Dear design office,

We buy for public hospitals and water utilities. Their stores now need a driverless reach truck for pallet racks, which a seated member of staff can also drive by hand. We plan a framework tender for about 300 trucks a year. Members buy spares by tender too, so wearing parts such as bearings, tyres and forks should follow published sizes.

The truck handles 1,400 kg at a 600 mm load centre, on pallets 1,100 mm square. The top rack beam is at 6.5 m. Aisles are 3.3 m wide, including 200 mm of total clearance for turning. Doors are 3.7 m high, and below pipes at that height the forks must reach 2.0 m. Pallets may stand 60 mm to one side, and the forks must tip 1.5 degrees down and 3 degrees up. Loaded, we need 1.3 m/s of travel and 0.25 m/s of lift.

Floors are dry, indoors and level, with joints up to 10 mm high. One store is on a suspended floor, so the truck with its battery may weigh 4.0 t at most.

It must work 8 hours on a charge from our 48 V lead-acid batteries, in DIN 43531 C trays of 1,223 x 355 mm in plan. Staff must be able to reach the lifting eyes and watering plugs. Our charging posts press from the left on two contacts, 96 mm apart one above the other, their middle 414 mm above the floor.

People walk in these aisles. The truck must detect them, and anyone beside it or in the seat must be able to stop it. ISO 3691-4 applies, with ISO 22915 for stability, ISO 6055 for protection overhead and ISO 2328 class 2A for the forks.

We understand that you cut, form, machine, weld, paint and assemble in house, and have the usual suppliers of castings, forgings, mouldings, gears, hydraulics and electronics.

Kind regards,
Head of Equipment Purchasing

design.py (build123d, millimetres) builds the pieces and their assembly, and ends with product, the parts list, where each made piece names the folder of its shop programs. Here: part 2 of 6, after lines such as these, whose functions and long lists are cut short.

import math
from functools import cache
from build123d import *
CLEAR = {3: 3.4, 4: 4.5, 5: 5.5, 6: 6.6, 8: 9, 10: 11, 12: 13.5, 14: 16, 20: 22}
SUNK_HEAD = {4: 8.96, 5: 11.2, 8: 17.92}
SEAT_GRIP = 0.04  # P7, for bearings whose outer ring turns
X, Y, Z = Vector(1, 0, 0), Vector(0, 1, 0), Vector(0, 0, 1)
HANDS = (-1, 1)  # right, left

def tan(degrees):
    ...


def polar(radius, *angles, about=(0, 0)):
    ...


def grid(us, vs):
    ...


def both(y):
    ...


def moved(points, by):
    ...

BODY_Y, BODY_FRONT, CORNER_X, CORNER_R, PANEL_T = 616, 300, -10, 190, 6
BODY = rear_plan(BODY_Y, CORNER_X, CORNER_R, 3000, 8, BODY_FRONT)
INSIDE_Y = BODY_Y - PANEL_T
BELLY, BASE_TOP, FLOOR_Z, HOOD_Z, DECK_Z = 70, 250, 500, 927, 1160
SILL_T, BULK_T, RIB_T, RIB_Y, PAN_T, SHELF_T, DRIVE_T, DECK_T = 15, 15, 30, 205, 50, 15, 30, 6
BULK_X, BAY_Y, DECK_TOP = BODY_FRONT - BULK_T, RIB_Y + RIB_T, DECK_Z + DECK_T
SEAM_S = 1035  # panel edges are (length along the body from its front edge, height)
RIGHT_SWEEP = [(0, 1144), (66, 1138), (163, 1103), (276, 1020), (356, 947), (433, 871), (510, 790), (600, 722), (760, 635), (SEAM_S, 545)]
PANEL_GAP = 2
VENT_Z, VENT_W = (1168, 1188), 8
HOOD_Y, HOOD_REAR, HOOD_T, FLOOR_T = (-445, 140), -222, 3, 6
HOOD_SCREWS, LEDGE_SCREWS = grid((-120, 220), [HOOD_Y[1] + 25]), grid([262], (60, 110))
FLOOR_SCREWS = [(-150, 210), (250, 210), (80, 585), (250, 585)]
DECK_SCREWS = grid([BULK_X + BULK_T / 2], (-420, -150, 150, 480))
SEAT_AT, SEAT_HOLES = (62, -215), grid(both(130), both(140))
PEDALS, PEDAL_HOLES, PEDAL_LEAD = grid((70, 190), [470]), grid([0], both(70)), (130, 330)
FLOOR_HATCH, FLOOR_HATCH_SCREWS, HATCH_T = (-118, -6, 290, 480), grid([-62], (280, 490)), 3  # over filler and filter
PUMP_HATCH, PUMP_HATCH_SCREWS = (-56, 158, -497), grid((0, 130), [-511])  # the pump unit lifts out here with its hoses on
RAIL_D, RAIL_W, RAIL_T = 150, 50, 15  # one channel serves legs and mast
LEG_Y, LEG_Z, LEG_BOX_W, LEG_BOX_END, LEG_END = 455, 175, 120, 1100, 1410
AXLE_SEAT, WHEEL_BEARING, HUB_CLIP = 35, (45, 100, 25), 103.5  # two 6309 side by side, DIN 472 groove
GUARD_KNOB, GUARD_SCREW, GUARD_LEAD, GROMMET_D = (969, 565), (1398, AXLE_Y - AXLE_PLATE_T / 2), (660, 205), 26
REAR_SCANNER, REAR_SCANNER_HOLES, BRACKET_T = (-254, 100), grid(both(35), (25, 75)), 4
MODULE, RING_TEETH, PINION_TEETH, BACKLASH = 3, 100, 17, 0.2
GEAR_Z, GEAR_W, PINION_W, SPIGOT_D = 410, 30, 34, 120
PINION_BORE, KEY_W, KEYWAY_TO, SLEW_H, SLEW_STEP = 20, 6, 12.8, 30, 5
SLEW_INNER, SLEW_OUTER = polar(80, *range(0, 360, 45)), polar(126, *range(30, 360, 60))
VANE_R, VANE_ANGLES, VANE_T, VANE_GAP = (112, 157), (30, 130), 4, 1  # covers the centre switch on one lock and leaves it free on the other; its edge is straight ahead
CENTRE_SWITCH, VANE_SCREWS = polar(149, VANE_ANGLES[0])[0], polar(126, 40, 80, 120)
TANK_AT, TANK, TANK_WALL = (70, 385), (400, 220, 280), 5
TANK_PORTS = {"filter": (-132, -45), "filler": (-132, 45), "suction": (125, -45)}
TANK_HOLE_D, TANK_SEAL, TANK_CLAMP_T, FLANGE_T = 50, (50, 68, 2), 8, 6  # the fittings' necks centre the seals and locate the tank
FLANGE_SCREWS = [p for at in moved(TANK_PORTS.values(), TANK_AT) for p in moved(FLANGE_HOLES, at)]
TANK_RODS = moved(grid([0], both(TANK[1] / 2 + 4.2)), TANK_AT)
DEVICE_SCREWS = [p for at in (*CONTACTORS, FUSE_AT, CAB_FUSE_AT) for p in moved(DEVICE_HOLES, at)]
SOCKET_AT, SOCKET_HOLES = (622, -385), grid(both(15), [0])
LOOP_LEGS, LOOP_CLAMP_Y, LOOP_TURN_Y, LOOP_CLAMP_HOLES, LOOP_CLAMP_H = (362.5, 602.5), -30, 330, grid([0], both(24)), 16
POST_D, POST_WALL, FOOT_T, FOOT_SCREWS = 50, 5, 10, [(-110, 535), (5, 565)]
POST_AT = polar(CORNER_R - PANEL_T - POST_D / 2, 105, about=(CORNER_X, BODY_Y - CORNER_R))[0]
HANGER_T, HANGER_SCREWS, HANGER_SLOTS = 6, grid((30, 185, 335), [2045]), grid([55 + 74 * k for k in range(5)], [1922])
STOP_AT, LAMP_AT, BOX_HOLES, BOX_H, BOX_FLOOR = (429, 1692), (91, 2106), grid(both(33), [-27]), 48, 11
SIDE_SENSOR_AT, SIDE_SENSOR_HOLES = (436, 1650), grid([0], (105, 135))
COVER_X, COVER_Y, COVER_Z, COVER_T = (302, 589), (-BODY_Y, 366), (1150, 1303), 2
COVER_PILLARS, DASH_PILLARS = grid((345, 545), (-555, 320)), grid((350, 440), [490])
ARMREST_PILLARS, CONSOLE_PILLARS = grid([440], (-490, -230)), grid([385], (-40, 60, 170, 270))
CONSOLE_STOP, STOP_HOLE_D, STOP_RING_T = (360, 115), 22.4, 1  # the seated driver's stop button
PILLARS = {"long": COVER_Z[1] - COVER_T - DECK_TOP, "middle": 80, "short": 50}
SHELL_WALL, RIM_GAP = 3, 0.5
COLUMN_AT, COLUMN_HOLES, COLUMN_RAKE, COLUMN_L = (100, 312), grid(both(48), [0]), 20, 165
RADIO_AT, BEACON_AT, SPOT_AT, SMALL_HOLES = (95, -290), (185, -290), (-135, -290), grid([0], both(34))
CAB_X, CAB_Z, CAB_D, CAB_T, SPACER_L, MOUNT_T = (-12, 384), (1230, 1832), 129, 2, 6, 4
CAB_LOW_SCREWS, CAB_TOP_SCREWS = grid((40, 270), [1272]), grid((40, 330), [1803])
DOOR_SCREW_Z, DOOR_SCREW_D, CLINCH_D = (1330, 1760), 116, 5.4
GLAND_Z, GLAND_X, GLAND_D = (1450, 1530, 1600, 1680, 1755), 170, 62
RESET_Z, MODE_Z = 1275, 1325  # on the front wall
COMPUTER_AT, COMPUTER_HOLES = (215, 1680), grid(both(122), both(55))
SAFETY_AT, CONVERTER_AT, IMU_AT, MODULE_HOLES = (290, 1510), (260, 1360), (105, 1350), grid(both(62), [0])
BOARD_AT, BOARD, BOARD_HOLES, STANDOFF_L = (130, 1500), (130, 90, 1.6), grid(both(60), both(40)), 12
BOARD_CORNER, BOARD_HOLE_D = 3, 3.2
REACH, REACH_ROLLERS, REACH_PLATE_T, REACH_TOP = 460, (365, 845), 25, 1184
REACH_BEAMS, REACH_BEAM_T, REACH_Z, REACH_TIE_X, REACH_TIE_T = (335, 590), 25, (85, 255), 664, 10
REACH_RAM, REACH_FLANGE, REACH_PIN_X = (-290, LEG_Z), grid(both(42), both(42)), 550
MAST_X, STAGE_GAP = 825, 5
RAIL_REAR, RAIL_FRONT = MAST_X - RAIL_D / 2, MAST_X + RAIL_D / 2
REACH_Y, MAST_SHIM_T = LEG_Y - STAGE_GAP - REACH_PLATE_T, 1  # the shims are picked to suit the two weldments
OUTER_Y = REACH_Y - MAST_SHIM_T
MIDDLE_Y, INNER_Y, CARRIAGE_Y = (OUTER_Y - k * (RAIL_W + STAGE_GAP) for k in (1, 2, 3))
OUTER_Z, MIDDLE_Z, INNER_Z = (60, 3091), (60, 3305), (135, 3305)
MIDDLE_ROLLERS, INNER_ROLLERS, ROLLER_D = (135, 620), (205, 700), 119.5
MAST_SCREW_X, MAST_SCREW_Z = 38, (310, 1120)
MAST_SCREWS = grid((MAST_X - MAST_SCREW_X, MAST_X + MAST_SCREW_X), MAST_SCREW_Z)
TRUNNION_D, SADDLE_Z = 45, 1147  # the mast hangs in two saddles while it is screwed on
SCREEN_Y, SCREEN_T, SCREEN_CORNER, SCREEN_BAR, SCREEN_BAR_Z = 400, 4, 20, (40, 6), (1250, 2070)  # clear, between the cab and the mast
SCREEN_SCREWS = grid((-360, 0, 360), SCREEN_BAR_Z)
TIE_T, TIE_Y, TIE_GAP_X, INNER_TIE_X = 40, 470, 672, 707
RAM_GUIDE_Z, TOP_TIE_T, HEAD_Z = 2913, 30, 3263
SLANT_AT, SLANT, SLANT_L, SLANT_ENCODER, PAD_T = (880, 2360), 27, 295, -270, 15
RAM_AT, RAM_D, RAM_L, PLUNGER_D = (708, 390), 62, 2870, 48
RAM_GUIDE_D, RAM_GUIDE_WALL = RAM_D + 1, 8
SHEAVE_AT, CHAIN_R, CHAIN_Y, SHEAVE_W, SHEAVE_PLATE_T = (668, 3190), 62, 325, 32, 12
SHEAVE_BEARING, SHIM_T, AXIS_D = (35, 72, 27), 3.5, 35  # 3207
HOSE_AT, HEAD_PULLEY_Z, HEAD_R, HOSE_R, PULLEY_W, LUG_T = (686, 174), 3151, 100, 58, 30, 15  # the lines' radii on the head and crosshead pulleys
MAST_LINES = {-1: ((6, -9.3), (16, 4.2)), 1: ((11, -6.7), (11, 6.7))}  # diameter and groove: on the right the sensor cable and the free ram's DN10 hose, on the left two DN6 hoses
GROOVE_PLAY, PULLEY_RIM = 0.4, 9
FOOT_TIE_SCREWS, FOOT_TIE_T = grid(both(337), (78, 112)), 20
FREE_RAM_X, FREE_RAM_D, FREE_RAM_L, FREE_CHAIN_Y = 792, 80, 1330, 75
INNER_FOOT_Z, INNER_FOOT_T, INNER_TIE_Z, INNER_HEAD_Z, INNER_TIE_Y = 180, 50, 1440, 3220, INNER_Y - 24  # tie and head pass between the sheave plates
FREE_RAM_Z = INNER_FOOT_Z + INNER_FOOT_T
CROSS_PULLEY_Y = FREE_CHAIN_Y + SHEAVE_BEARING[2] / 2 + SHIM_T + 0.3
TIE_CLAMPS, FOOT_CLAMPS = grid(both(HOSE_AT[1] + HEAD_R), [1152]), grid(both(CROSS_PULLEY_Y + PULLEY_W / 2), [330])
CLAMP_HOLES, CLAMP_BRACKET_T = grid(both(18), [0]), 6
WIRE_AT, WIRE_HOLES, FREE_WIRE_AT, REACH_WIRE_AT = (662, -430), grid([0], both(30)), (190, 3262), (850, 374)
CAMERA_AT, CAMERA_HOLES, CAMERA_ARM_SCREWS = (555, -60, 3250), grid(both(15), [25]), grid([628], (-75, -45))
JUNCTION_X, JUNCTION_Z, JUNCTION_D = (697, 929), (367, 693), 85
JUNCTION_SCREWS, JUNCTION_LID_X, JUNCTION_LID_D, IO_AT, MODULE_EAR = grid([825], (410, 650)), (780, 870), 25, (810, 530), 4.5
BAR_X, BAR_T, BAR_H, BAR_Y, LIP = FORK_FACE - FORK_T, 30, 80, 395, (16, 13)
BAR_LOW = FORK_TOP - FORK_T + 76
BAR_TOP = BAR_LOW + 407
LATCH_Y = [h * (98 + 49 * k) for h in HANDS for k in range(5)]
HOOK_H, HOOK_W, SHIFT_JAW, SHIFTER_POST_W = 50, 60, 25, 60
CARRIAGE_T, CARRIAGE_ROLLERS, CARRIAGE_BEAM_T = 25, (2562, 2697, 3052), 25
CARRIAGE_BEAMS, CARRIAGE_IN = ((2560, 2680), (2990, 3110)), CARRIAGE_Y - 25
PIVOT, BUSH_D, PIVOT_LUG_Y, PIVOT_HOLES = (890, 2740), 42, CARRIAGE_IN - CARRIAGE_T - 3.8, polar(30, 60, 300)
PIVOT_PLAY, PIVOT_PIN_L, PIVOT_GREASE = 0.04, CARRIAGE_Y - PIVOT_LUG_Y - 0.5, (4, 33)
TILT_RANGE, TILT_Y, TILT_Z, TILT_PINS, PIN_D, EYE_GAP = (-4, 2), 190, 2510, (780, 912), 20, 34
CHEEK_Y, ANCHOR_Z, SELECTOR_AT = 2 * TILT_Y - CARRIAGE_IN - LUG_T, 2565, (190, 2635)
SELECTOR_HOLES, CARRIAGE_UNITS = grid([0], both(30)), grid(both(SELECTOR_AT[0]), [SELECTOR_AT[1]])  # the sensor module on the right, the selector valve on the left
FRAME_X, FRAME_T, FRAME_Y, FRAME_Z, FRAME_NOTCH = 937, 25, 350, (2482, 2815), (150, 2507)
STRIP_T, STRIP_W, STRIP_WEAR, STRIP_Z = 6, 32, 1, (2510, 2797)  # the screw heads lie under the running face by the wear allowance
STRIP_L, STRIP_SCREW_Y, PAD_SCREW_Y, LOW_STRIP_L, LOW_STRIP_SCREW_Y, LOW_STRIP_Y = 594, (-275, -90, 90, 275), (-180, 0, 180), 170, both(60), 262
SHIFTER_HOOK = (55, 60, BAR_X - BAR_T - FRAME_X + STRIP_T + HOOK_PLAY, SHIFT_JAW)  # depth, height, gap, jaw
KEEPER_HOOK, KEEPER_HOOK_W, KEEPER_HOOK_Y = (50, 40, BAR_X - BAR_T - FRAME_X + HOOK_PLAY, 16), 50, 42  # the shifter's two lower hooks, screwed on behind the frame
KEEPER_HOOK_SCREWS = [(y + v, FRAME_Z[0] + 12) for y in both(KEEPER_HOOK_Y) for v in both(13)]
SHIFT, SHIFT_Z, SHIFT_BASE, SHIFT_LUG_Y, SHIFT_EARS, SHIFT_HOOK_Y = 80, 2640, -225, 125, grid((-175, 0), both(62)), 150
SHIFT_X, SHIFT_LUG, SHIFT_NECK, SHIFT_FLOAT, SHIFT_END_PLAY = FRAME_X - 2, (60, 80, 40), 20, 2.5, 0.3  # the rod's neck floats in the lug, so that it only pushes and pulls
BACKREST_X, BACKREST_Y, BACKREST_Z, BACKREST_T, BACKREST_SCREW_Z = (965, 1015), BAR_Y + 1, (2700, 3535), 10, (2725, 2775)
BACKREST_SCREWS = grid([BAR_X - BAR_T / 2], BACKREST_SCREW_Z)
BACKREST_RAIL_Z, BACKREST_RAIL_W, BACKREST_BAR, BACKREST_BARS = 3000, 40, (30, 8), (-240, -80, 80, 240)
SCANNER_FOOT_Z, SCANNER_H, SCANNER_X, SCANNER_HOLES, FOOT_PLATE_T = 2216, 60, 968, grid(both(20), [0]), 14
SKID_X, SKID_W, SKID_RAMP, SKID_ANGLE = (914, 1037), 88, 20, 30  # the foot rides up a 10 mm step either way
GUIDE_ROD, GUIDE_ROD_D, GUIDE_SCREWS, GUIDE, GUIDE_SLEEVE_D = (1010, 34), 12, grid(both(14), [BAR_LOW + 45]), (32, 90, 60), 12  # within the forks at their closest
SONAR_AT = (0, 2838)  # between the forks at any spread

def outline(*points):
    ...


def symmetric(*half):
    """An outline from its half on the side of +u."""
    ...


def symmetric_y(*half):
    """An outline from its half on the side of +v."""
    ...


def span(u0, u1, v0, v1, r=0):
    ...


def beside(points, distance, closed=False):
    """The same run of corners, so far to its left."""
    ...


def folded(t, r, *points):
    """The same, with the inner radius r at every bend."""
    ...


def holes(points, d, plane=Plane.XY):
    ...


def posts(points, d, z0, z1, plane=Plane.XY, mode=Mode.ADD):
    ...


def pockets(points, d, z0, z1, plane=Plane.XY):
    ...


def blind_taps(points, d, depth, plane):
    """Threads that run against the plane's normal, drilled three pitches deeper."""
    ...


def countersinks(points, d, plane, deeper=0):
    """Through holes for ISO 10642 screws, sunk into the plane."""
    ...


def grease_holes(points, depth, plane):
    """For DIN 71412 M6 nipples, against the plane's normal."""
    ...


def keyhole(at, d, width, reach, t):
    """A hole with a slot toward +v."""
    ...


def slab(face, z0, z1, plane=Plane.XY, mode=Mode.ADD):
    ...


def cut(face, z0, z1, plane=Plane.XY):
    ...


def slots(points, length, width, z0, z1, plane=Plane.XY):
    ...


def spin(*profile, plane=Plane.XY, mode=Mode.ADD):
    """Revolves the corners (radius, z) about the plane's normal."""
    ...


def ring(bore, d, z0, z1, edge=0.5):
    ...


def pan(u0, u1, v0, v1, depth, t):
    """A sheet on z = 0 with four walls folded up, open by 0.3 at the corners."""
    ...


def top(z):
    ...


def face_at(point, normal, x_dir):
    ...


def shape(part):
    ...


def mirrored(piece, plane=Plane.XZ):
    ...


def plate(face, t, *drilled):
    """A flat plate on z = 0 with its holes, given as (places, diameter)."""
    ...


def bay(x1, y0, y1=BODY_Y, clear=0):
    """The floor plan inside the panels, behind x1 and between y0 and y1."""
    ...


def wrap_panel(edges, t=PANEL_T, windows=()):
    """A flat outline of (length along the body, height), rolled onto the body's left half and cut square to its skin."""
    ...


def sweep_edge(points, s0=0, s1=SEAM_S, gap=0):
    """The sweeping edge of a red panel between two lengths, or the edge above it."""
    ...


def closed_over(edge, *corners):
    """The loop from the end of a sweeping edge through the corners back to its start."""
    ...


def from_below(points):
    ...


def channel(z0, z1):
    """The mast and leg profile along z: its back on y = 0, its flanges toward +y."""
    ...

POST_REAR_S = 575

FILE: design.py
def make_deck():
    face = outline((270, -INSIDE_Y), (584, -INSIDE_Y), (584, -470, 6), (658, -470, 6), (658, -345, 6), (584, -345, 6), (584, INSIDE_Y), (-15, INSIDE_Y),
                   (-15, 366, 10), (35, 366, 10), (35, 265, 20), (165, 265, 20), (165, 366, 10), (270, 366, 10))
    return plate(face, DECK_T, (DECK_SCREWS, CLEAR[8]), (COVER_PILLARS + DASH_PILLARS, CLEAR[6]), (DEVICE_SCREWS + moved(SOCKET_HOLES, SOCKET_AT) + moved(COLUMN_HOLES, COLUMN_AT), 6), ([COLUMN_AT], 14))


def make_side_shelf():
    with BuildPart() as part:
        slab(bay(BULK_X - 3, -BODY_Y, HOOD_Y[0] + 30), 0, PANEL_T)
        cut(span(POST_AT[0] - POST_D / 2, POST_AT[0] + POST_D / 2, -700, POST_D / 2 - POST_AT[1], POST_D / 2), 0, PANEL_T)
        cut(span(170, 330, -590, -460, 15), 0, PANEL_T)  # power cables
        cut(span(-125, -64, -535, -500, 12), 0, PANEL_T)  # cabinet leads
        cut(span(*PUMP_HATCH, -380, 8), 0, PANEL_T)
        holes(PUMP_HATCH_SCREWS, 6)
    return shape(part)


def make_pump_hatch():
    x0, x1, y = PUMP_HATCH
    return plate(span(x0 - 6, x1 + 8, y - 26, HOOD_Y[0] - 2, 6), HATCH_T, (PUMP_HATCH_SCREWS, CLEAR[6]))


def make_hanger_plate():
    with BuildPart() as part:
        slab(outline((-5, 1785, 10), (365, 1785, 15), (365, 1650, 10), (482, 1650, 10), (482, 2002, 15), (356, 2002, 6), (356, 2065, 6), (-5, 2065, 10)), 0, HANGER_T)
        for x, z in HANGER_SLOTS:
            cut(span(x - 27, x + 27, z - 44, z + 44, 15), 0, HANGER_T)
        holes(HANGER_SCREWS, CLEAR[6])
        holes(CAB_TOP_SCREWS, 6)
        holes(moved(BOX_HOLES, STOP_AT), 4)
        holes(moved(SIDE_SENSOR_HOLES, SIDE_SENSOR_AT), CLEAR[6])
    return shape(part)


def make_floor_plate():
    with BuildPart() as part:
        slab(bay(BULK_X - 2, HOOD_Y[1] + 48, clear=2), 0, FLOOR_T)
        cut(span(-300, 28, 509, 700, 10), 0, FLOOR_T)
        holes(FLOOR_SCREWS, CLEAR[8])
        holes([PEDAL_LEAD], GROMMET_D)
        cut(span(*FLOOR_HATCH, 15), 0, FLOOR_T)
        holes([p for at in PEDALS for p in moved(PEDAL_HOLES, at)] + FLOOR_HATCH_SCREWS, 6)
    return shape(part)


def make_floor_hatch():
    x0, x1, y0, y1 = FLOOR_HATCH
    return plate(span(x0 - 8, x1 + 8, y0 - 21, y1 + 21, 8), HATCH_T, (FLOOR_HATCH_SCREWS, CLEAR[6]))


def make_motor_hood():
    with BuildPart() as part:
        y, z = HOOD_Y[1], HOOD_Z + HOOD_T
        slab(folded(HOOD_T, 4, (y + 45, FLOOR_Z + HOOD_T), (y, FLOOR_Z + HOOD_T), (y, z), (HOOD_Y[0], z)), HOOD_REAR, BULK_X - 3, Plane.YZ)
        slab((outline(*beside(BODY, HOOD_T)) & span(-400, 400, -500, y - 15)).face() + span(HOOD_REAR, 400, y - 15, 300), 0, 1000, mode=Mode.INTERSECT)
        cut(span(-300, HOOD_REAR + 12, y - 5, y + 50), FLOOR_Z, FLOOR_Z + 45)
        holes(HOOD_SCREWS, CLEAR[8], top(FLOOR_Z))
        holes(LEDGE_SCREWS + moved(SEAT_HOLES, SEAT_AT), CLEAR[8], top(z))
    return shape(part)


def make_motor_cover():
    with BuildPart() as part:
        edge = sweep_edge(RIGHT_SWEEP, POST_REAR_S + 8, SEAM_S, PANEL_GAP)
        end, z = edge @ 1, HOOD_Z + HOOD_T
        vents = [span(s, s + 130, z0, z0 + 12, 5).edges() for s in (800, 960) for z0 in (780, 810, 840)]
        add(wrap_panel(closed_over(edge, (SEAM_S + HOOD_Y[1], end.Y), (SEAM_S + HOOD_Y[1], z), ((edge @ 0).X, z)), HOOD_T, vents))
        mirror(about=Plane.XZ, mode=Mode.REPLACE)
    return shape(part)


def make_electrics_cover():
    """Lies open side up; (x, -y) are the truck's, z runs down from its top. With the battery drawn out, four screws under the deck free it with armrest and console."""
    with BuildPart() as part:
        depth, rim = COVER_Z[1] - COVER_Z[0], COVER_Z[1] - DECK_TOP - 0.5
        pan(*COVER_X, -COVER_Y[1], -COVER_Y[0], depth, COVER_T)
        cut(span(0, COVER_X[1] - COVER_T - 0.1, -400, BODY_Y - COVER_T - 0.1), rim, depth)
        cut(span(240, 490, 85, 200, 8), 580, 600, Plane.YZ)  # battery socket
        cut(span(460, 595, 85, 200, 8), 290, 310, Plane.YZ)  # power cables
        slots(grid((430, 517), [COVER_Z[1] - z for z in VENT_Z]), 76, VENT_W, -BODY_Y, COVER_T - BODY_Y, Plane.XZ)
        slots(grid(range(-290, 560, 140), [16]), 100, VENT_W, COVER_X[1] - COVER_T, COVER_X[1], Plane.YZ)  # let the battery's gas out at the top
        holes([(x, -y) for x, y in COVER_PILLARS + ARMREST_PILLARS + CONSOLE_PILLARS], CLEAR[6])
        holes([(CONSOLE_PILLARS[0][0], -115)], 28)
        holes([(CONSOLE_STOP[0], -CONSOLE_STOP[1])], 10)  # stop button's lead
    return shape(part)


def formed_body(profile, y0, y1, corner, edge, inset=0, skirt=0):
    """A vacuum-formed form: a side profile (x, z) between drafted walls, with round corners and edges. Inset by the wall, it is the tool's."""
    draft, deep = 5, 40
    run = beside(profile, inset)
    (x1, z1, _), (x0, z0, _) = run[0], run[-1]
    rise = max(p[1] for p in profile) + 20
    lean = inset / math.cos(math.radians(draft)) - deep * tan(draft)
    with BuildPart() as part:
        extrude(top(-deep) * span(profile[-1][0] + lean, profile[0][0] - lean, y0 + lean, y1 - lean, corner - lean), rise + deep, taper=draft)
        slab(outline((x1 + 50, -deep), (x1 + 50, z1 + 50 * (z1 - run[1][1]) / (x1 - run[1][0])), *run[1:-1], (x0 - 50, z0 - 50 * (z0 - run[-2][1]) / (x0 - run[-2][0])), (x0 - 50, -deep)),
             -y1 - 50, -y0 + 50, Plane.XZ, Mode.INTERSECT)
        crown = [f for f in part.faces() if f.normal_at().Z > 0.2]
        fillet([e for f in crown for e in f.edges() if sum(any(e.is_same(o) for o in g.edges()) for g in crown) == 1], edge - inset)
        split(bisect_by=top(RIM_GAP - skirt), keep=Keep.TOP)
    return shape(part)


def formed_shell(form, drilled):
    with BuildPart() as part:
        add(formed_body(**form))
        add(formed_body(**form, inset=SHELL_WALL, skirt=5), mode=Mode.SUBTRACT)
        for points, d in drilled:
            holes(points, d)
    return shape(part)


DASH_TOP, ARMREST_TOP, CONSOLE_TOP = (PILLARS[k] + SHELL_WALL for k in ("long", "short", "middle"))
DASHBOARD = dict(profile=[(584, 88), (500, DASH_TOP, 120), (280, DASH_TOP, 700), (80, 100, 300), (-15, 42)], y0=COVER_Y[1] + 3, y1=INSIDE_Y, corner=50, edge=24)
ARMREST = dict(profile=[(580, 38), (510, ARMREST_TOP, 150), (380, ARMREST_TOP, 150), (308, 42)], y0=-606, y1=-122, corner=45, edge=18)
CONSOLE = dict(profile=[(580, 138), (528, 146, 22), (478, CONSOLE_TOP, 70), (308, CONSOLE_TOP)], y0=-116, y1=360, corner=36, edge=12)


def make_dashboard():
    return formed_shell(DASHBOARD, [(DASH_PILLARS, CLEAR[6])])


def make_armrest():
    return formed_shell(ARMREST, [(ARMREST_PILLARS, CLEAR[6])])


def make_console():
    return formed_shell(CONSOLE, [(CONSOLE_PILLARS, CLEAR[6]), (grid([CONSOLE_PILLARS[0][0]], (10, 220)), 14), ([CONSOLE_STOP], STOP_HOLE_D)])


# ---------------------------------------------------------------- control cabinet: (x, y) are the truck's (x, z), z runs outward


def make_cabinet():
    with BuildPart() as part:
        x0, x1, z0, z1 = CAB_X[0] + CAB_T, CAB_X[1] - CAB_T, CAB_Z[0] + CAB_T + 0.5, CAB_Z[1] - CAB_T - 0.5
        pan(x0, x1, z0, z1, CAB_D - 2 * CAB_T - 0.5, CAB_T)
        holes(CAB_LOW_SCREWS + CAB_TOP_SCREWS, CLEAR[6])
        holes(grid(DOOR_SCREW_Z, [DOOR_SCREW_D]), CLINCH_D, Plane.YZ)  # the open-cornered walls spring in to suit the door
        pockets(grid(GLAND_Z, [GLAND_D]), 20.5, x0, x0 + CAB_T, Plane.YZ)
        holes([(GLAND_X, GLAND_D)], 20.5, Plane.XZ.offset(-z0))
        pockets(grid((RESET_Z, MODE_Z), [GLAND_D]), 22.4, x1 - CAB_T, x1, Plane.YZ)
    return shape(part)


def make_cabinet_door():
    """Lies open side up; (x, -y) are the truck's (x, z)."""
    with BuildPart() as part:
        pan(*CAB_X, -CAB_Z[1], -CAB_Z[0], 22, CAB_T)
        holes(grid([-z for z in DOOR_SCREW_Z], [CAB_D - DOOR_SCREW_D]), CLEAR[4], Plane.YZ)
    return shape(part)


def make_mounting_plate():
    devices = moved(COMPUTER_HOLES, COMPUTER_AT) + moved(MODULE_HOLES, SAFETY_AT) + moved(MODULE_HOLES, CONVERTER_AT) + moved(SMALL_HOLES, IMU_AT)
    return plate(span(CAB_X[0] + 20, CAB_X[1] - 20, CAB_Z[0] + 20, CAB_Z[1] - 10, 8), MOUNT_T, (CAB_LOW_SCREWS + CAB_TOP_SCREWS, CLEAR[6]), (devices, 4), (moved(BOARD_HOLES, BOARD_AT), 4.2))


def make_spacer():
    with BuildPart() as part:
        ring(CLEAR[6], 19, 0, SPACER_L)
    return shape(part)


def make_safety_board():
    return plate(span(*both(BOARD[0] / 2), *both(BOARD[1] / 2), BOARD_CORNER), BOARD[2], (BOARD_HOLES, BOARD_HOLE_D))


# ---------------------------------------------------------------- steering gears, tank


def gear_face(teeth):
    """Involute teeth of 20 degrees, one of them on +x."""
    pitch_r = MODULE * teeth / 2
    base, tip, root = pitch_r * math.cos(math.radians(20)), pitch_r + MODULE, pitch_r - 1.25 * MODULE

    def involute(r):
        angle = math.acos(min(base / r, 1))
        return math.tan(angle) - angle

    def at(r, k, hand):
        half = (math.pi * MODULE / 2 - BACKLASH) / (2 * pitch_r) + involute(pitch_r) - involute(r)
        return Vector(*polar(r, math.degrees(2 * math.pi * k / teeth + hand * half))[0])

    start, edges = max(base, root), []
    for k in range(teeth):
        for hand in HANDS:
            edges.append(Edge.make_three_point_arc(at(start, k, hand), at(pitch_r, k, hand), at(tip, k, hand)))
            if start > root:
                edges.append(Edge.make_line(at(root, k, hand), at(start, k, hand)))
        edges.append(Edge.make_three_point_arc(at(tip, k, -1), at(tip, k, 0), at(tip, k, 1)))
        edges.append(Edge.make_three_point_arc(at(root, k, 1), at(root, k + 0.5, 0), at(root, k + 1, -1)))
    return Face(Wire(edges))


def make_ring_gear():
    with BuildPart() as part:
        slab(gear_face(RING_TEETH), 0, GEAR_W)
        spin((0, 0), (SPIGOT_D / 2 + 1, 0), (SPIGOT_D / 2, 1), (SPIGOT_D / 2, GEAR_W), (0, GEAR_W), mode=Mode.SUBTRACT)
        holes(SLEW_INNER, CLEAR[10])
        blind_taps(VANE_SCREWS, 4, 10, top(GEAR_W))
    return shape(part)


def make_steering_vane():
    with BuildPart() as part:
        (a, b), (start, end) = VANE_R, VANE_ANGLES
        slab(outline((0, 0), *polar(2 * b, start, (start + end) / 2, end)), 0, VANE_T)
        posts([(0, 0)], 2 * b, 0, VANE_T, mode=Mode.INTERSECT)
        holes([(0, 0)], 2 * a)
        countersinks(VANE_SCREWS, 4, top(VANE_T))
    return shape(part)


def make_steering_pinion():
    with BuildPart() as part:
        slab(gear_face(PINION_TEETH), 0, PINION_W)
        holes([(0, 0)], PINION_BORE)
        cut(span(0, KEYWAY_TO, *both(KEY_W / 2)), 0, PINION_W)  # keyway, DIN 6885 6 x 6
    return shape(part)


def make_pinion_washer():
    with BuildPart() as part:
        ring(CLEAR[8], 30, 0, 4)
    return shape(part)


def tank_body(inset=0):
    with BuildPart() as part:
        slab(span(*both(TANK[0] / 2 - inset), *both(TANK[1] / 2 - inset)), inset, TANK[2] - inset)
        fillet(part.edges(), 30 - inset)
    return shape(part)


def make_oil_tank():
    with BuildPart() as part:
        add(tank_body())
        add(tank_body(TANK_WALL), mode=Mode.SUBTRACT)
        pockets(TANK_PORTS.values(), TANK_HOLE_D, TANK[2] - TANK_WALL, TANK[2])
    return shape(part)


def make_tank_clamp():
    """The tank's lid: it carries the three flanges, and two rods draw it down on the seals."""
    with BuildPart() as part:
        length, width, _ = TANK
        half = symmetric_y((14 - length / 2, 82, 15), (-40, 82, 15), (-16, width / 2 + 18, 10), (16, width / 2 + 18, 10), (40, 82, 15), (length / 2 - 22, 82, 15))
        slab(Pos(*TANK_AT) * half, 0, TANK_CLAMP_T)
        holes(moved(TANK_PORTS.values(), TANK_AT), TANK_HOLE_D)
        holes(FLANGE_SCREWS, 6)
        holes(TANK_RODS, CLEAR[8])
    return shape(part)


# ---------------------------------------------------------------- reach carriage


def reach_plate(extras):
    """Sketched as seen from the right; z runs outward."""
    with BuildPart() as part:
        (low, high), r = REACH_Z, TRUNNION_D / 2 + 0.5
        saddle = [(MAST_X + u, *rest) for u, *rest in ((r + 8, REACH_TOP), (r, SADDLE_Z + r + 2), (r, SADDLE_Z, r), (-r, SADDLE_Z, r), (-r, SADDLE_Z + r + 2), (-r - 8, REACH_TOP))]
        slab(outline((325, low - 10, 20), (RAIL_FRONT + 2, low - 10, 20), (RAIL_FRONT + 2, REACH_TOP, 5), *saddle, (662, REACH_TOP, 5), (662, 1120, 5), (690, 1090, 30),
                     (690, 330, 60), (660, high, 40), (325, high, 20)), 0, REACH_PLATE_T)
        holes(grid(REACH_ROLLERS, [LEG_Z]), 25)
        holes(MAST_SCREWS, CLEAR[14])
        holes(extras, 6)
    return shape(part)


def make_right_reach_plate():
    return reach_plate(JUNCTION_SCREWS)


def make_left_reach_plate():
    return mirrored(reach_plate(moved(WIRE_HOLES, REACH_WIRE_AT)), Plane.XY)


def make_rear_reach_beam():
    with BuildPart() as part:
        slab(span(-REACH_Y, REACH_Y, *REACH_Z), 0, REACH_BEAM_T)
        keyhole(REACH_RAM, 80, 28, 56, REACH_BEAM_T)
    return shape(part)


def make_front_reach_beam():
    with BuildPart() as part:
        slab(span(-REACH_Y, REACH_Y, *REACH_Z), 0, REACH_BEAM_T)
        blind_taps([(LOOP_CLAMP_Y + v, -REACH_BEAM_T / 2) for u, v in LOOP_CLAMP_HOLES], 5, 12, face_at((0, REACH_Z[1], 0), Y, X))
    return shape(part)


def make_reach_floor():
    with BuildPart() as part:
        slab(span(REACH_BEAMS[0] + REACH_BEAM_T, REACH_BEAMS[1], -REACH_Y, REACH_Y), 0, 12)
        cut(span(420, 530, -150, 150, 30), 0, 12)
    return shape(part)


def make_reach_tie():
    return plate(span(-REACH_Y, REACH_Y, 1126, REACH_TOP - 6), REACH_TIE_T, ([p for at in TIE_CLAMPS for p in moved(CLAMP_HOLES, at)], CLEAR[6]))


def make_mast_shim():
    return plate(span(*both(60), *both(25), 3), MAST_SHIM_T, (grid(both(MAST_SCREW_X), [0]), 15))


def clevis_lug(length):
    """Its pin is the origin, its welded edge at +x."""
    return plate(outline((length, -24), (length, 24), (-24, 24, 24), (-24, -24, 24)), LUG_T, ([(0, 0)], PIN_D))


def make_reach_lug():
    return clevis_lug(REACH_BEAMS[1] - REACH_PIN_X)


def make_tilt_lug():
    return clevis_lug(FRAME_X - TILT_PINS[1])


CLIP = {20: (19, 1.2, 1.5), 35: (33, 1.5, 1.6)}  # DIN 471: groove diameter, clip thickness, groove width
PIN_PLAY, PIN_END = {20: 0.06, 35: 0.02}, 2.5  # a running fit in the cylinder eyes, a seat in the sheave bearings


def grooved_end(d):
    """A pin's end, from the near flank of its circlip groove."""
    r, (groove, _, width) = (d - PIN_PLAY[d]) / 2, CLIP[d]
    end = width + PIN_END
    return [(r, 0), (groove / 2, 0), (groove / 2, width), (r, width), (r, end - 0.8), (r - 0.8, end), (0, end)]


def headed_pin(d, grip):
    """Its head bears on z = 0; the circlip sits at the grip."""
    with BuildPart() as part:
        end = moved(grooved_end(d), (0, grip))
        spin((0, -3), (d / 2 + 3.5, -3), (d / 2 + 4, -2.5), (d / 2 + 4, 0), (end[0][0], 0), *end)
    return shape(part)


CLEVIS_GRIP, TILT_GRIP = 2 * LUG_T + EYE_GAP + 0.4, CARRIAGE_Y - CHEEK_Y + 0.4
SHEAVE_STACK = SHEAVE_BEARING[2] + 2 * SHIM_T
SHEAVE_GAP = SHEAVE_STACK + 1  # room for the pull of the welds
SHEAVE_GRIP, PULLEY_GRIP = SHEAVE_GAP + 2 * SHEAVE_PLATE_T + 0.4, PULLEY_W + LUG_T + 0.6
CROSS_GRIP = 2 * (CROSS_PULLEY_Y + PULLEY_W + 0.3)


def make_clevis_pin():
    return headed_pin(PIN_D, CLEVIS_GRIP)


def make_tilt_pin():
    return headed_pin(PIN_D, TILT_GRIP)


def make_sheave_pin():
    return headed_pin(AXIS_D, SHEAVE_GRIP)


def make_pulley_pin():
    return headed_pin(AXIS_D, PULLEY_GRIP)


def make_crosshead_pin():
    with BuildPart() as part:
        half = [(r, CROSS_GRIP / 2 + z) for r, z in grooved_end(AXIS_D)]
        spin(*half, *((r, -z) for r, z in half[::-1]))
    return shape(part)


def make_roller_stub():
    with BuildPart() as part:
        spin((0, -12), (11.6, -12), (12.4, -11.2), (12.4, 0), (34, 0), (34, 5.5), (33.5, 6), (25.03, 6), (25.03, 23), (24, 24), (0, 24))
    return shape(part)


def make_junction_base():
    with BuildPart() as part:
        z0, z1 = JUNCTION_Z[0] + 2, JUNCTION_Z[1] - 2
        slab(folded(MOUNT_T, 4, (z0, 45), (z0, 0), (z1, 0), (z1, 45)), 735, 895, Plane.YZ)
        holes(JUNCTION_SCREWS, CLEAR[6])
        holes(moved(MODULE_HOLES, IO_AT), 4)
        holes(grid(JUNCTION_LID_X, [JUNCTION_LID_D]), 4, Plane.XZ.offset(-z0))
    return shape(part)


def make_junction_cover():
    """Lies open side up; (x, -y) are the truck's (x, z)."""
    with BuildPart() as part:
        pan(*JUNCTION_X, -JUNCTION_Z[1], -JUNCTION_Z[0], JUNCTION_D - 0.5, CAB_T)
        holes(grid(JUNCTION_LID_X, [JUNCTION_D - JUNCTION_LID_D]), CLEAR[4], Plane.XZ.offset(JUNCTION_Z[0]))
        cut(span(-520, -430, 35, 120, 8), JUNCTION_X[0], JUNCTION_X[0] + 2, Plane.YZ)
    return shape(part)


# ---------------------------------------------------------------- mast


def make_outer_rail():
    with BuildPart() as part:
        channel(*OUTER_Z)
        holes([(x - MAST_X, z) for x, z in MAST_SCREWS], 14, Plane.XZ)
    return shape(part)


def make_left_middle_rail():
    with BuildPart() as part:
        channel(*MIDDLE_Z)
        holes(grid([0], MIDDLE_ROLLERS), 25, Plane.XZ)
        pockets([(MIDDLE_Y - y, z) for y, z in FOOT_TIE_SCREWS if y > 0], 12, RAIL_D / 2 - RAIL_T, RAIL_D / 2, Plane.YZ)
        holes([(0, 3267)], 25, Plane.XZ)  # lifting hole
    return shape(part)


def make_right_middle_rail():
    return mirrored(make_left_middle_rail(), Plane.YZ)


def make_inner_rail():
    with BuildPart() as part:
        channel(*INNER_Z)
        holes(grid([0], INNER_ROLLERS), 25, Plane.XZ)
    return shape(part)


RAMS = grid([RAM_AT[0]], both(RAM_AT[1]))


def make_mast_foot():
    inner = MIDDLE_Y - 10
    return plate(symmetric_y((620, OUTER_Y - 1, 20), (RAIL_REAR, OUTER_Y - 1), (RAIL_REAR, inner), (TIE_GAP_X, inner, 20)), TIE_T, (RAMS, CLEAR[12]))


def make_tie_pad():
    return plate(span(771, 884, 2253, 2419, 5), PAD_T)


def make_slant_tie():
    """Its tips are at x = 0."""
    inner = OUTER_Y + PAD_T
    face = symmetric_y((-SLANT_L, inner + 35, 35), (-25, inner + 35, 20), (0, inner + 15), (0, inner), (45 - SLANT_L, inner, 8))
    return plate(face, TOP_TIE_T, (moved(WIRE_HOLES, (SLANT_ENCODER, WIRE_AT[1])), 6))


def make_ram_guide():
    """It closes round the barrel."""
    (x, y), r = RAM_AT, RAM_GUIDE_D / 2 + RAM_GUIDE_WALL
    face = outline((622, y - 18, 12), (x - r - 10, y - 18, 10), (x - r + 8, y - r, 15), (x + r, y - r, r), (x + r, y + 14), (RAIL_REAR, y + 14), (RAIL_REAR, OUTER_Y), (827, OUTER_Y), (827, TIE_Y, 10), (622, TIE_Y, 40))
    return plate(face, TIE_T, ([RAM_AT], RAM_GUIDE_D), ([(WIRE_AT[0], -WIRE_AT[1])], 11))


def make_mast_trunnion():
    with BuildPart() as part:
        posts([(0, 0)], TRUNNION_D, 0, REACH_PLATE_T)
    return shape(part)


def make_screen_bar():
    with BuildPart() as part:
        (width, t), x = SCREEN_BAR, REACH_TIE_X
        slab(folded(t, 8, (RAIL_REAR + 50, OUTER_Y + t), (x, OUTER_Y + t), (x, -OUTER_Y - t), (RAIL_REAR + 50, -OUTER_Y - t)), *both(width / 2))
        holes([(y, 0) for y, z in SCREEN_SCREWS if z == SCREEN_BAR_Z[0]], 6, Plane.YZ)
    return shape(part)


def make_mast_screen():  # wide holes let it grow with heat
    return plate(span(*both(SCREEN_Y), SCREEN_BAR_Z[0] - 25, SCREEN_BAR_Z[1] + 25, SCREEN_CORNER), SCREEN_T, (SCREEN_SCREWS, 8))


def make_lashing_pad():
    return plate(span(830, 893, 2811, 2897, 4), PAD_T)


def make_top_tie():
    face = symmetric_y((578, TIE_Y, 60), (895, TIE_Y, 25), (895, OUTER_Y), (TIE_GAP_X + 2, OUTER_Y, 5), (TIE_GAP_X + 2, MIDDLE_Y - 12), (TIE_GAP_X - 8, MIDDLE_Y - 22))
    return plate(face, TOP_TIE_T, (grid([SHEAVE_AT[0] - CHAIN_R], both(CHAIN_Y)), CLEAR[20]), ([WIRE_AT], 11))


def make_tie_web():
    low, high = RAM_GUIDE_Z + TIE_T, OUTER_Z[1] - TOP_TIE_T
    return plate(outline((640, low), (680, low), (680, high), (600, high), (600, low + 40)), LUG_T)


def make_mast_head():
    relief = (RAIL_REAR + 6, MIDDLE_Y), (RAIL_REAR, MIDDLE_Y + 6, 3), (RAIL_REAR - 6, MIDDLE_Y, 3), (RAIL_REAR, MIDDLE_Y - 6)  # clears the rail's corner
    face = symmetric_y((598, OUTER_Y + 12, 40), (790, OUTER_Y + 12, 20), (790, MIDDLE_Y), *relief, (RAIL_REAR, INNER_Y + 4), (744, INNER_Y + 4), (744, INNER_TIE_Y + 4), (700, INNER_TIE_Y + 4, 8))
    return plate(face, TIE_T, (RAMS, CLEAR[12]), (CAMERA_ARM_SCREWS, 8))


def make_sheave_plate():
    return plate(outline((602, HEAD_Z), (602, 3225, 60), (640, 3115, 25), (742, 3115, 15), (742, HEAD_Z)), SHEAVE_PLATE_T, ([SHEAVE_AT], AXIS_D))

def make_pulley_lug():
    rise = HEAD_Z - HEAD_PULLEY_Z
    return plate(symmetric((40, rise), (40, -40, 40)), LUG_T, ([(0, 0)], AXIS_D))


def make_foot_tie():
    return plate(span(*both(MIDDLE_Y - 14), MIDDLE_Z[0], INNER_Z[0] - 5, 5), FOOT_TIE_T, (FOOT_TIE_SCREWS, CLEAR[12]))


def make_inner_foot():
    face = symmetric_y((INNER_TIE_X, INNER_Y - 8, 10), (RAIL_REAR, INNER_Y - 8), (RAIL_REAR, 124, 8), (826, 48, 15), (838, 20, 15))
    return plate(face, INNER_FOOT_T, ([(FREE_RAM_X, 0)], CLEAR[12]))


def make_anchor_lug():
    x = SHEAVE_AT[0] + CHAIN_R
    face = outline((RAIL_REAR, INNER_Y - RAIL_W + 6), (RAIL_REAR, INNER_Y), (RAIL_REAR - 2, INNER_Y + 2), (RAIL_REAR - 2, CHAIN_Y + 20, 15), (x - 22, CHAIN_Y + 20, 20), (x - 22, INNER_Y - 20, 20))
    return plate(face, TOP_TIE_T, ([(x, CHAIN_Y)], CLEAR[20]))


def make_clamp_bracket():
    foot = FREE_RAM_Z - FOOT_CLAMPS[0][1]
    return plate(symmetric((26, foot), (26, 18, 6)), CLAMP_BRACKET_T, (CLAMP_HOLES, CLEAR[6]))


def make_inner_tie():
    with BuildPart() as part:
        slab(symmetric_y((INNER_TIE_X, INNER_TIE_Y, 15), (RAIL_REAR, INNER_TIE_Y), (RAIL_REAR, 150, 8), (RAIL_REAR + 6, 140, 8), (RAIL_REAR + 6, 52, 8), (FREE_RAM_X + 52, 52, 50)), 0, TIE_T)
        holes([(FREE_RAM_X, 0)], FREE_RAM_D + 1)
        holes([(735, FREE_WIRE_AT[0])], 18)
        holes(grid([FREE_RAM_X - CHAIN_R], both(FREE_CHAIN_Y)), CLEAR[20])
        holes(grid([FREE_RAM_X - HOSE_R], both(CROSS_PULLEY_Y + PULLEY_W / 2)), 28)
    return shape(part)


def make_inner_head():
    return plate(span(*both(INNER_TIE_Y), INNER_HEAD_Z, INNER_Z[1] - 10, 5), TOP_TIE_T, (moved([(v, u) for u, v in WIRE_HOLES], FREE_WIRE_AT), 6))


def make_chain_sheave():
    with BuildPart() as part:
        tread, rim, w, seat, b = CHAIN_R - 7, CHAIN_R + 1, SHEAVE_W / 2, (SHEAVE_BEARING[1] - SEAT_GRIP) / 2, SHEAVE_BEARING[2] / 2
        spin((33, -w), (rim, -w), (rim, 3 - w), (tread, 3 - w), (tread, w - 3), (rim, w - 3), (rim, w), (seat + 1, w), (seat, w - 1), (seat, -b), (33, -b))
    return shape(part)


def make_sheave_shim():
    with BuildPart() as part:
        ring(AXIS_D + 0.2, 44, 0, SHIM_T, 0.3)
    return shape(part)


def pulley(r, lines):
    """A round groove for each line, all on one radius, so that none slips on another."""
    with BuildPart() as part:
        rim, bore = r + PULLEY_RIM, AXIS_D / 2 + 0.15
        spin((bore, 0), (rim, 0), (rim, PULLEY_W), (bore + 0.5, PULLEY_W), (bore, PULLEY_W - 0.5))
        for d, aside in lines:
            half, z = (d + GROOVE_PLAY) / 2, PULLEY_W / 2 + aside
            spin((rim + 1, z - half), (r - half, z - half, half), (r - half, z + half, half), (rim + 1, z + half), mode=Mode.SUBTRACT)
    return shape(part)


def make_ram_hose_pulley():  # the mast head, 3 over its rim, keeps the lines in
    return pulley(HEAD_R, MAST_LINES[-1])


def make_head_pulley():
    return pulley(HEAD_R, MAST_LINES[1])


def make_hose_pulley():
    return pulley(HOSE_R, MAST_LINES[1])


def make_camera_arm():
    with BuildPart() as part:
        x, y, z = CAMERA_AT
        slab(folded(BRACKET_T, 4, (645, HEAD_Z + TIE_T + BRACKET_T), (x, HEAD_Z + TIE_T + BRACKET_T), (x, z + 5)), -y - 28, -y + 28, Plane.XZ)
        holes(CAMERA_ARM_SCREWS, CLEAR[8], top(HEAD_Z + TIE_T))
        holes(moved(CAMERA_HOLES, (y, z)), CLEAR[6], Plane.YZ.offset(x))
    return shape(part)


# ---------------------------------------------------------------- fork carriage


def make_carriage_plate():
    x, z = PIVOT
    face = outline((758, 2474, 15), (RAIL_FRONT, 2474, 15), (RAIL_FRONT, z - 70, 30), (x + 38, z - 25, 40), (x + 38, z + 22, 30), (RAIL_FRONT, z + 52, 20), (RAIL_FRONT, 3112, 10), (775, 3112, 30), (775, 2620, 100), (758, 2560, 60))
    return plate(face, CARRIAGE_T, (grid([MAST_X], CARRIAGE_ROLLERS), 25), ([PIVOT], BUSH_D), ([(TILT_PINS[0], TILT_Z)], PIN_D))


def make_lower_carriage_beam():
    return plate(span(*both(CARRIAGE_IN), *CARRIAGE_BEAMS[0]), CARRIAGE_BEAM_T, ([p for at in CARRIAGE_UNITS for p in moved(SELECTOR_HOLES, at)], 6))


def make_upper_carriage_beam():
    return plate(span(*both(CARRIAGE_IN), *CARRIAGE_BEAMS[1]), CARRIAGE_BEAM_T)


BEAM_X = RAIL_FRONT - CARRIAGE_BEAM_T


def make_chain_lug():
    face = symmetric_y((BEAM_X, 105), (832, 105, 15), (832, 56, 6), (849, 46, 6))
    return plate(face, CARRIAGE_T, (grid([FREE_RAM_X + CHAIN_R], both(FREE_CHAIN_Y)), CLEAR[20]))


def make_tilt_cheek():
    low, high = CARRIAGE_BEAMS[0]
    return plate(outline((756, TILT_Z - 24, 22), (820, TILT_Z - 24, 20), (BEAM_X, low + 5), (BEAM_X, high - 10), (825, high - 10, 15), (756, TILT_Z + 24, 30)), LUG_T, ([(TILT_PINS[0], TILT_Z)], PIN_D), ([(FREE_RAM_X + HOSE_R, SELECTOR_AT[1] + 5)], 36))


def make_pivot_lug():
    reach = FRAME_X - PIVOT[0]
    return plate(outline((reach, -42), (reach, 36), (10, 42, 40), (-42, 42, 42), (-42, -42, 42)), CARRIAGE_T, ([(0, 0)], AXIS_D), (PIVOT_HOLES, 6))


def make_pivot_pin():
    with BuildPart() as part:
        r, end = (AXIS_D - PIVOT_PLAY) / 2, PIVOT_PIN_L
        spin((0, -6), (36.5, -6), (37, -5.5), (37, 0), (r, 0), (r, end - 1), (r - 1, end), (0, end))
        holes(PIVOT_HOLES, CLEAR[6])
        grease_holes([(0, 0)], PIVOT_GREASE[1] + 8, face_at((0, 0, -6), -Z, X))
        holes([(0, PIVOT_GREASE[1])], PIVOT_GREASE[0], Plane.XZ)
    return shape(part)


def make_pivot_bush():
    with BuildPart() as part:
        r, bore = BUSH_D / 2 + 0.02, AXIS_D / 2 + 0.02
        spin((bore + 0.5, -2.8), (27, -2.8), (27, 0), (r, 0), (r, 23.5), (r - 0.5, 24.5), (bore, 24.5), (bore, -2.3))
    return shape(part)


def make_tilt_frame():
    with BuildPart() as part:
        (low, high), (notch_y, notch_z) = FRAME_Z, FRAME_NOTCH
        slab(symmetric((notch_y, notch_z, 5), (notch_y + 5, low, 5), (FRAME_Y, low, 5), (FRAME_Y, high, 5)), 0, FRAME_T)
        cut(span(SHIFT_BASE - 7, SHIFT_LUG_Y + SHIFT + 50, SHIFT_Z - 45, SHIFT_Z + 45, 20), 0, FRAME_T)
        holes(grid(STRIP_SCREW_Y, [STRIP_Z[1]]) + [(y + v, STRIP_Z[0]) for y in both(LOW_STRIP_Y) for v in LOW_STRIP_SCREW_Y], 5)
        holes(grid(both(LOW_STRIP_Y), [STRIP_Z[0]]), 6)  # grease nipples
        holes(moved(SHIFT_EARS, (0, SHIFT_Z)), 10)
        blind_taps(grid(PAD_SCREW_Y, [-FRAME_T / 2]), 5, 12, face_at((0, high, 0), Y, X))
    return shape(part)


def wear_strip(length, width, ys, greased=False):
    with BuildPart() as part:
        slab(span(*both(length / 2), *both(width / 2), 2), 0, STRIP_T)
        countersinks(grid(ys, [0]), 5, top(STRIP_T), STRIP_WEAR)
        if greased:
            slots([(0, 0)], 70, 6, 0, STRIP_T)
    return shape(part)


def make_wear_strip():
    return wear_strip(STRIP_L, STRIP_W, STRIP_SCREW_Y)


def make_lower_wear_strip():  # its slot holds the grease
    return wear_strip(LOW_STRIP_L, STRIP_W, LOW_STRIP_SCREW_Y, greased=True)


def make_slide_pad():
    return wear_strip(STRIP_L, FRAME_T, PAD_SCREW_Y)


def fork_bar():
    """Along x, its front on y = 0 and its lip up at z = 0."""
    slab(outline((0, 0), (0, -BAR_H), (BAR_T, -BAR_H), (BAR_T, -LIP[1]), (LIP[0], -LIP[1]), (LIP[0], 0)), -BAR_Y, BAR_Y, Plane.YZ)


def make_upper_fork_bar():
    with BuildPart() as part:
        fork_bar()
        pockets(grid(LATCH_Y, [LIP[0] / 2]), 9, -11, 0)
        holes([(SONAR_AT[0], SONAR_AT[1] - BAR_TOP)], 18, Plane.XZ)
    return shape(part)


def make_lower_fork_bar():
    with BuildPart() as part:
        fork_bar()
        holes([(y, BAR_LOW - z) for y, z in GUIDE_SCREWS], 8, Plane.XZ)
        countersinks([(y, BAR_LOW - z) for y, z in KEEPER_HOOK_SCREWS], 8, Plane.XZ)
    return shape(part)


def make_shifter_post():
    with BuildPart() as part:
        slab(span(-SHIFTER_POST_W, 0, *both(BAR_T / 2)), BAR_LOW + BAR_H, BAR_TOP - BAR_H)
        blind_taps(grid([0], BACKREST_SCREW_Z), 12, 26, Plane.YZ)
    return shape(part)


def make_shifter_web():
    return plate(span(SHIFT_LUG_Y - 30, SHIFT_LUG_Y + 30, BAR_LOW + BAR_H, BAR_TOP - BAR_H), LUG_T, (grid([SHIFT_LUG_Y], (SHIFT_Z - 25, SHIFT_Z + 25)), CLEAR[12]))


def make_shift_lug():  # its bore is the origin, its screwed face at +x
    with BuildPart() as part:
        (depth, height, t), face = SHIFT_LUG, BAR_X - BAR_T - SHIFT_X
        slab(span(face - depth, face, *both(height / 2)), *both(t / 2))
        holes([(0, 0)], SHIFT_NECK + 2 * SHIFT_FLOAT)
        blind_taps(grid(both(25), [0]), 12, 20, Plane.YZ.offset(face))
    return shape(part)


def hook(depth, height, gap, jaw, width=HOOK_W):
    """Along x, its fixed face on y = 0 and its jaw up at z = 0."""
    slab(outline((0, -jaw), (0, -height), (depth, -height), (depth, 0), (gap, 0), (gap, -jaw)), *both(width / 2), Plane.YZ)


HOOK_NIPPLE = (0, SHIFTER_HOOK[2] - 4.5)


def make_shifter_hook():  # greased at the corner between the pad and the rear strip
    with BuildPart() as part:
        hook(*SHIFTER_HOOK)
        grease_holes(from_below([HOOK_NIPPLE]), SHIFTER_HOOK[1] - SHIFT_JAW, face_at((0, 0, -SHIFTER_HOOK[1]), -Z, X))
    return shape(part)


def make_lower_shifter_hook():
    with BuildPart() as part:
        hook(*KEEPER_HOOK, KEEPER_HOOK_W)
        blind_taps([(y - KEEPER_HOOK_Y, z - FRAME_Z[0] - KEEPER_HOOK[1]) for y, z in KEEPER_HOOK_SCREWS if y > 0], 8, 18, Plane.XZ)
    return shape(part)


def make_backrest_frame():
    with BuildPart() as part:
        y = BACKREST_Y + BACKREST_T
        slab(folded(BACKREST_T, 20, (y, BACKREST_Z[0]), (y, BACKREST_Z[1]), (-y, BACKREST_Z[1]), (-y, BACKREST_Z[0])), *BACKREST_X, Plane.YZ)
        holes(BACKREST_SCREWS, CLEAR[12], Plane.XZ)
    return shape(part)


def make_backrest_rail():
    return plate(span(*both(BACKREST_RAIL_W / 2), 0, BACKREST_T), 2 * BACKREST_Y)


def make_backrest_bar():
    return plate(span(*both(BACKREST_BAR[0] / 2), *both(BACKREST_BAR[1] / 2)), BACKREST_Z[1] - 2 * BACKREST_T - BACKREST_RAIL_Z)


def make_scanner_guide():  # its back lies on z = 0
    with BuildPart() as part:
        slab(span(*both(GUIDE[1] / 2), *both(GUIDE[2] / 2)), 0, GUIDE[0])
        holes(grid(both(GUIDE_ROD[1]), [GUIDE_ROD[0] - BAR_X]), GUIDE_ROD_D + 0.4, Plane.XZ)
        holes([(y, 0) for y, z in GUIDE_SCREWS], GUIDE_SLEEVE_D)
    return shape(part)


GUIDE_TOP = GUIDE_SCREWS[0][1] + GUIDE[2] / 2
GUIDE_ROD_L, ROD_WASHER_T = GUIDE_TOP - SCANNER_FOOT_Z - FOOT_PLATE_T, 1.2


def make_scanner_rod():
    with BuildPart() as part:
        posts([(0, 0)], GUIDE_ROD_D, 0, GUIDE_ROD_L)
        blind_taps([(0, 0)], 5, 13, face_at((0, 0, 0), -Z, X))
        blind_taps([(0, 0)], 5, 13, top(GUIDE_ROD_L))
    return shape(part)


SKID_LAND = FOOT_PLATE_T - SKID_RAMP * tan(SKID_ANGLE)
SKID = [(SKID_X[0], 0), (SKID_X[1], 0), (SKID_X[1], SKID_LAND), (SKID_X[1] - SKID_RAMP, FOOT_PLATE_T), (SKID_X[0] + SKID_RAMP, FOOT_PLATE_T), (SKID_X[0], SKID_LAND)]


def make_scanner_foot():
    """Sketched as seen from below: a skid with a ramp at each end."""
    with BuildPart() as part:
        slab(outline(*SKID), *both(SKID_W / 2), Plane.XZ)
        countersinks(grid([GUIDE_ROD[0]], both(GUIDE_ROD[1])) + moved(SCANNER_HOLES, (SCANNER_X, 0)), 5, top(FOOT_PLATE_T), STRIP_WEAR)
    return shape(part)




def block(u, v, z0, z1, r=0, at=(0, 0), mode=Mode.ADD):
    slab(span(at[0] - u / 2, at[0] + u / 2, at[1] - v / 2, at[1] + v / 2, r), z0, z1, mode=mode)


def hexagon(across, z0, z1):
    slab(outline(*polar(across / math.sqrt(3), *range(0, 360, 60))), z0, z1)


def wells(points, d, floor, height):
    """Holes for screws of size d whose heads sit on the floor of a well."""
    holes(points, CLEAR[d])
    pockets(points, 1.8 * d + 1, floor, height)


def sleeve(bore, d, z0, z1):
    with BuildPart() as part:
        ring(bore, d, z0, z1, min(0.5, (z1 - z0) / 4))
    return shape(part)


@cache
def make_screw(standard, d, length):
    head = {"ISO4762": ({3: 5.5, 4: 7, 5: 8.5, 6: 10, 8: 13, 10: 16, 12: 18, 14: 21}.get(d), d), "ISO7380": ({4: 7.6, 5: 9.5, 6: 10.5, 8: 14, 10: 17.5}.get(d), 0.55 * d), "ISO10642": (SUNK_HEAD.get(d), 0)}
    (wide, high), r, tip = head[standard], d / 2, min(0.6, 0.12 * d)
    crown = {
        "ISO4762": [(r, 0), (wide / 2, 0), (wide / 2, 0.9 * high), (0.45 * wide, high)],
        "ISO7380": [(r, 0), (wide / 2, 0), (wide / 2, 0.2 * high), (0.4 * wide, 0.62 * high), (0.22 * wide, high)],
        "ISO10642": [(r, r - wide / 2), (wide / 2, 0)],
    }[standard]
    key = {3: 2.5, 4: 3, 5: 4, 6: 5, 8: 6, 10: 8, 12: 10, 14: 12}[d] if standard == "ISO4762" else {4: 2.5, 5: 3, 6: 4, 8: 5, 10: 6}[d]
    with BuildPart() as part:
        spin((0, -length), (r - tip, -length), (r, tip - length), *crown, (0, high))
        cut(outline(*polar(key / math.sqrt(3), *range(0, 360, 60))), high - (0.55 if standard == "ISO4762" else 0.33) * d, high)
    return shape(part)


def make_nut(d, across, height):
    with BuildPart() as part:
        hexagon(across, 0, height)
        holes([(0, 0)], d)
    return shape(part)


def make_shift_nut():
    with BuildPart() as part:
        hexagon(24, 0, 14.8)
        posts([(0, 0)], 22.6, 14.8, 19.6)
        holes([(0, 0)], 16)
    return shape(part)


def make_clinch_nut():
    with BuildPart() as part:
        spin((2, -0.9), (CLINCH_D / 2, -0.9), (CLINCH_D / 2, 0), (3.95, 0), (3.95, 2), (2, 2))
    return shape(part)


def make_circlip(d):
    groove, thick, _ = CLIP[d]
    with BuildPart() as part:
        ring(groove, d + 6, 0, thick, 0.1)
        cut(span(0, d, -2, 2), 0, thick)
    return shape(part)


def make_hub_clip():
    with BuildPart() as part:
        ring(91.5, HUB_CLIP, 0, 3, 0.1)
        cut(span(0, HUB_CLIP, -6, 6), 0, 3)
    return shape(part)


def bearing_ring(size, outer):
    bore, d, width = size
    middle = (bore + d) / 2
    return sleeve(middle + 0.1, d, 0, width) if outer else sleeve(bore, middle, 0, width)
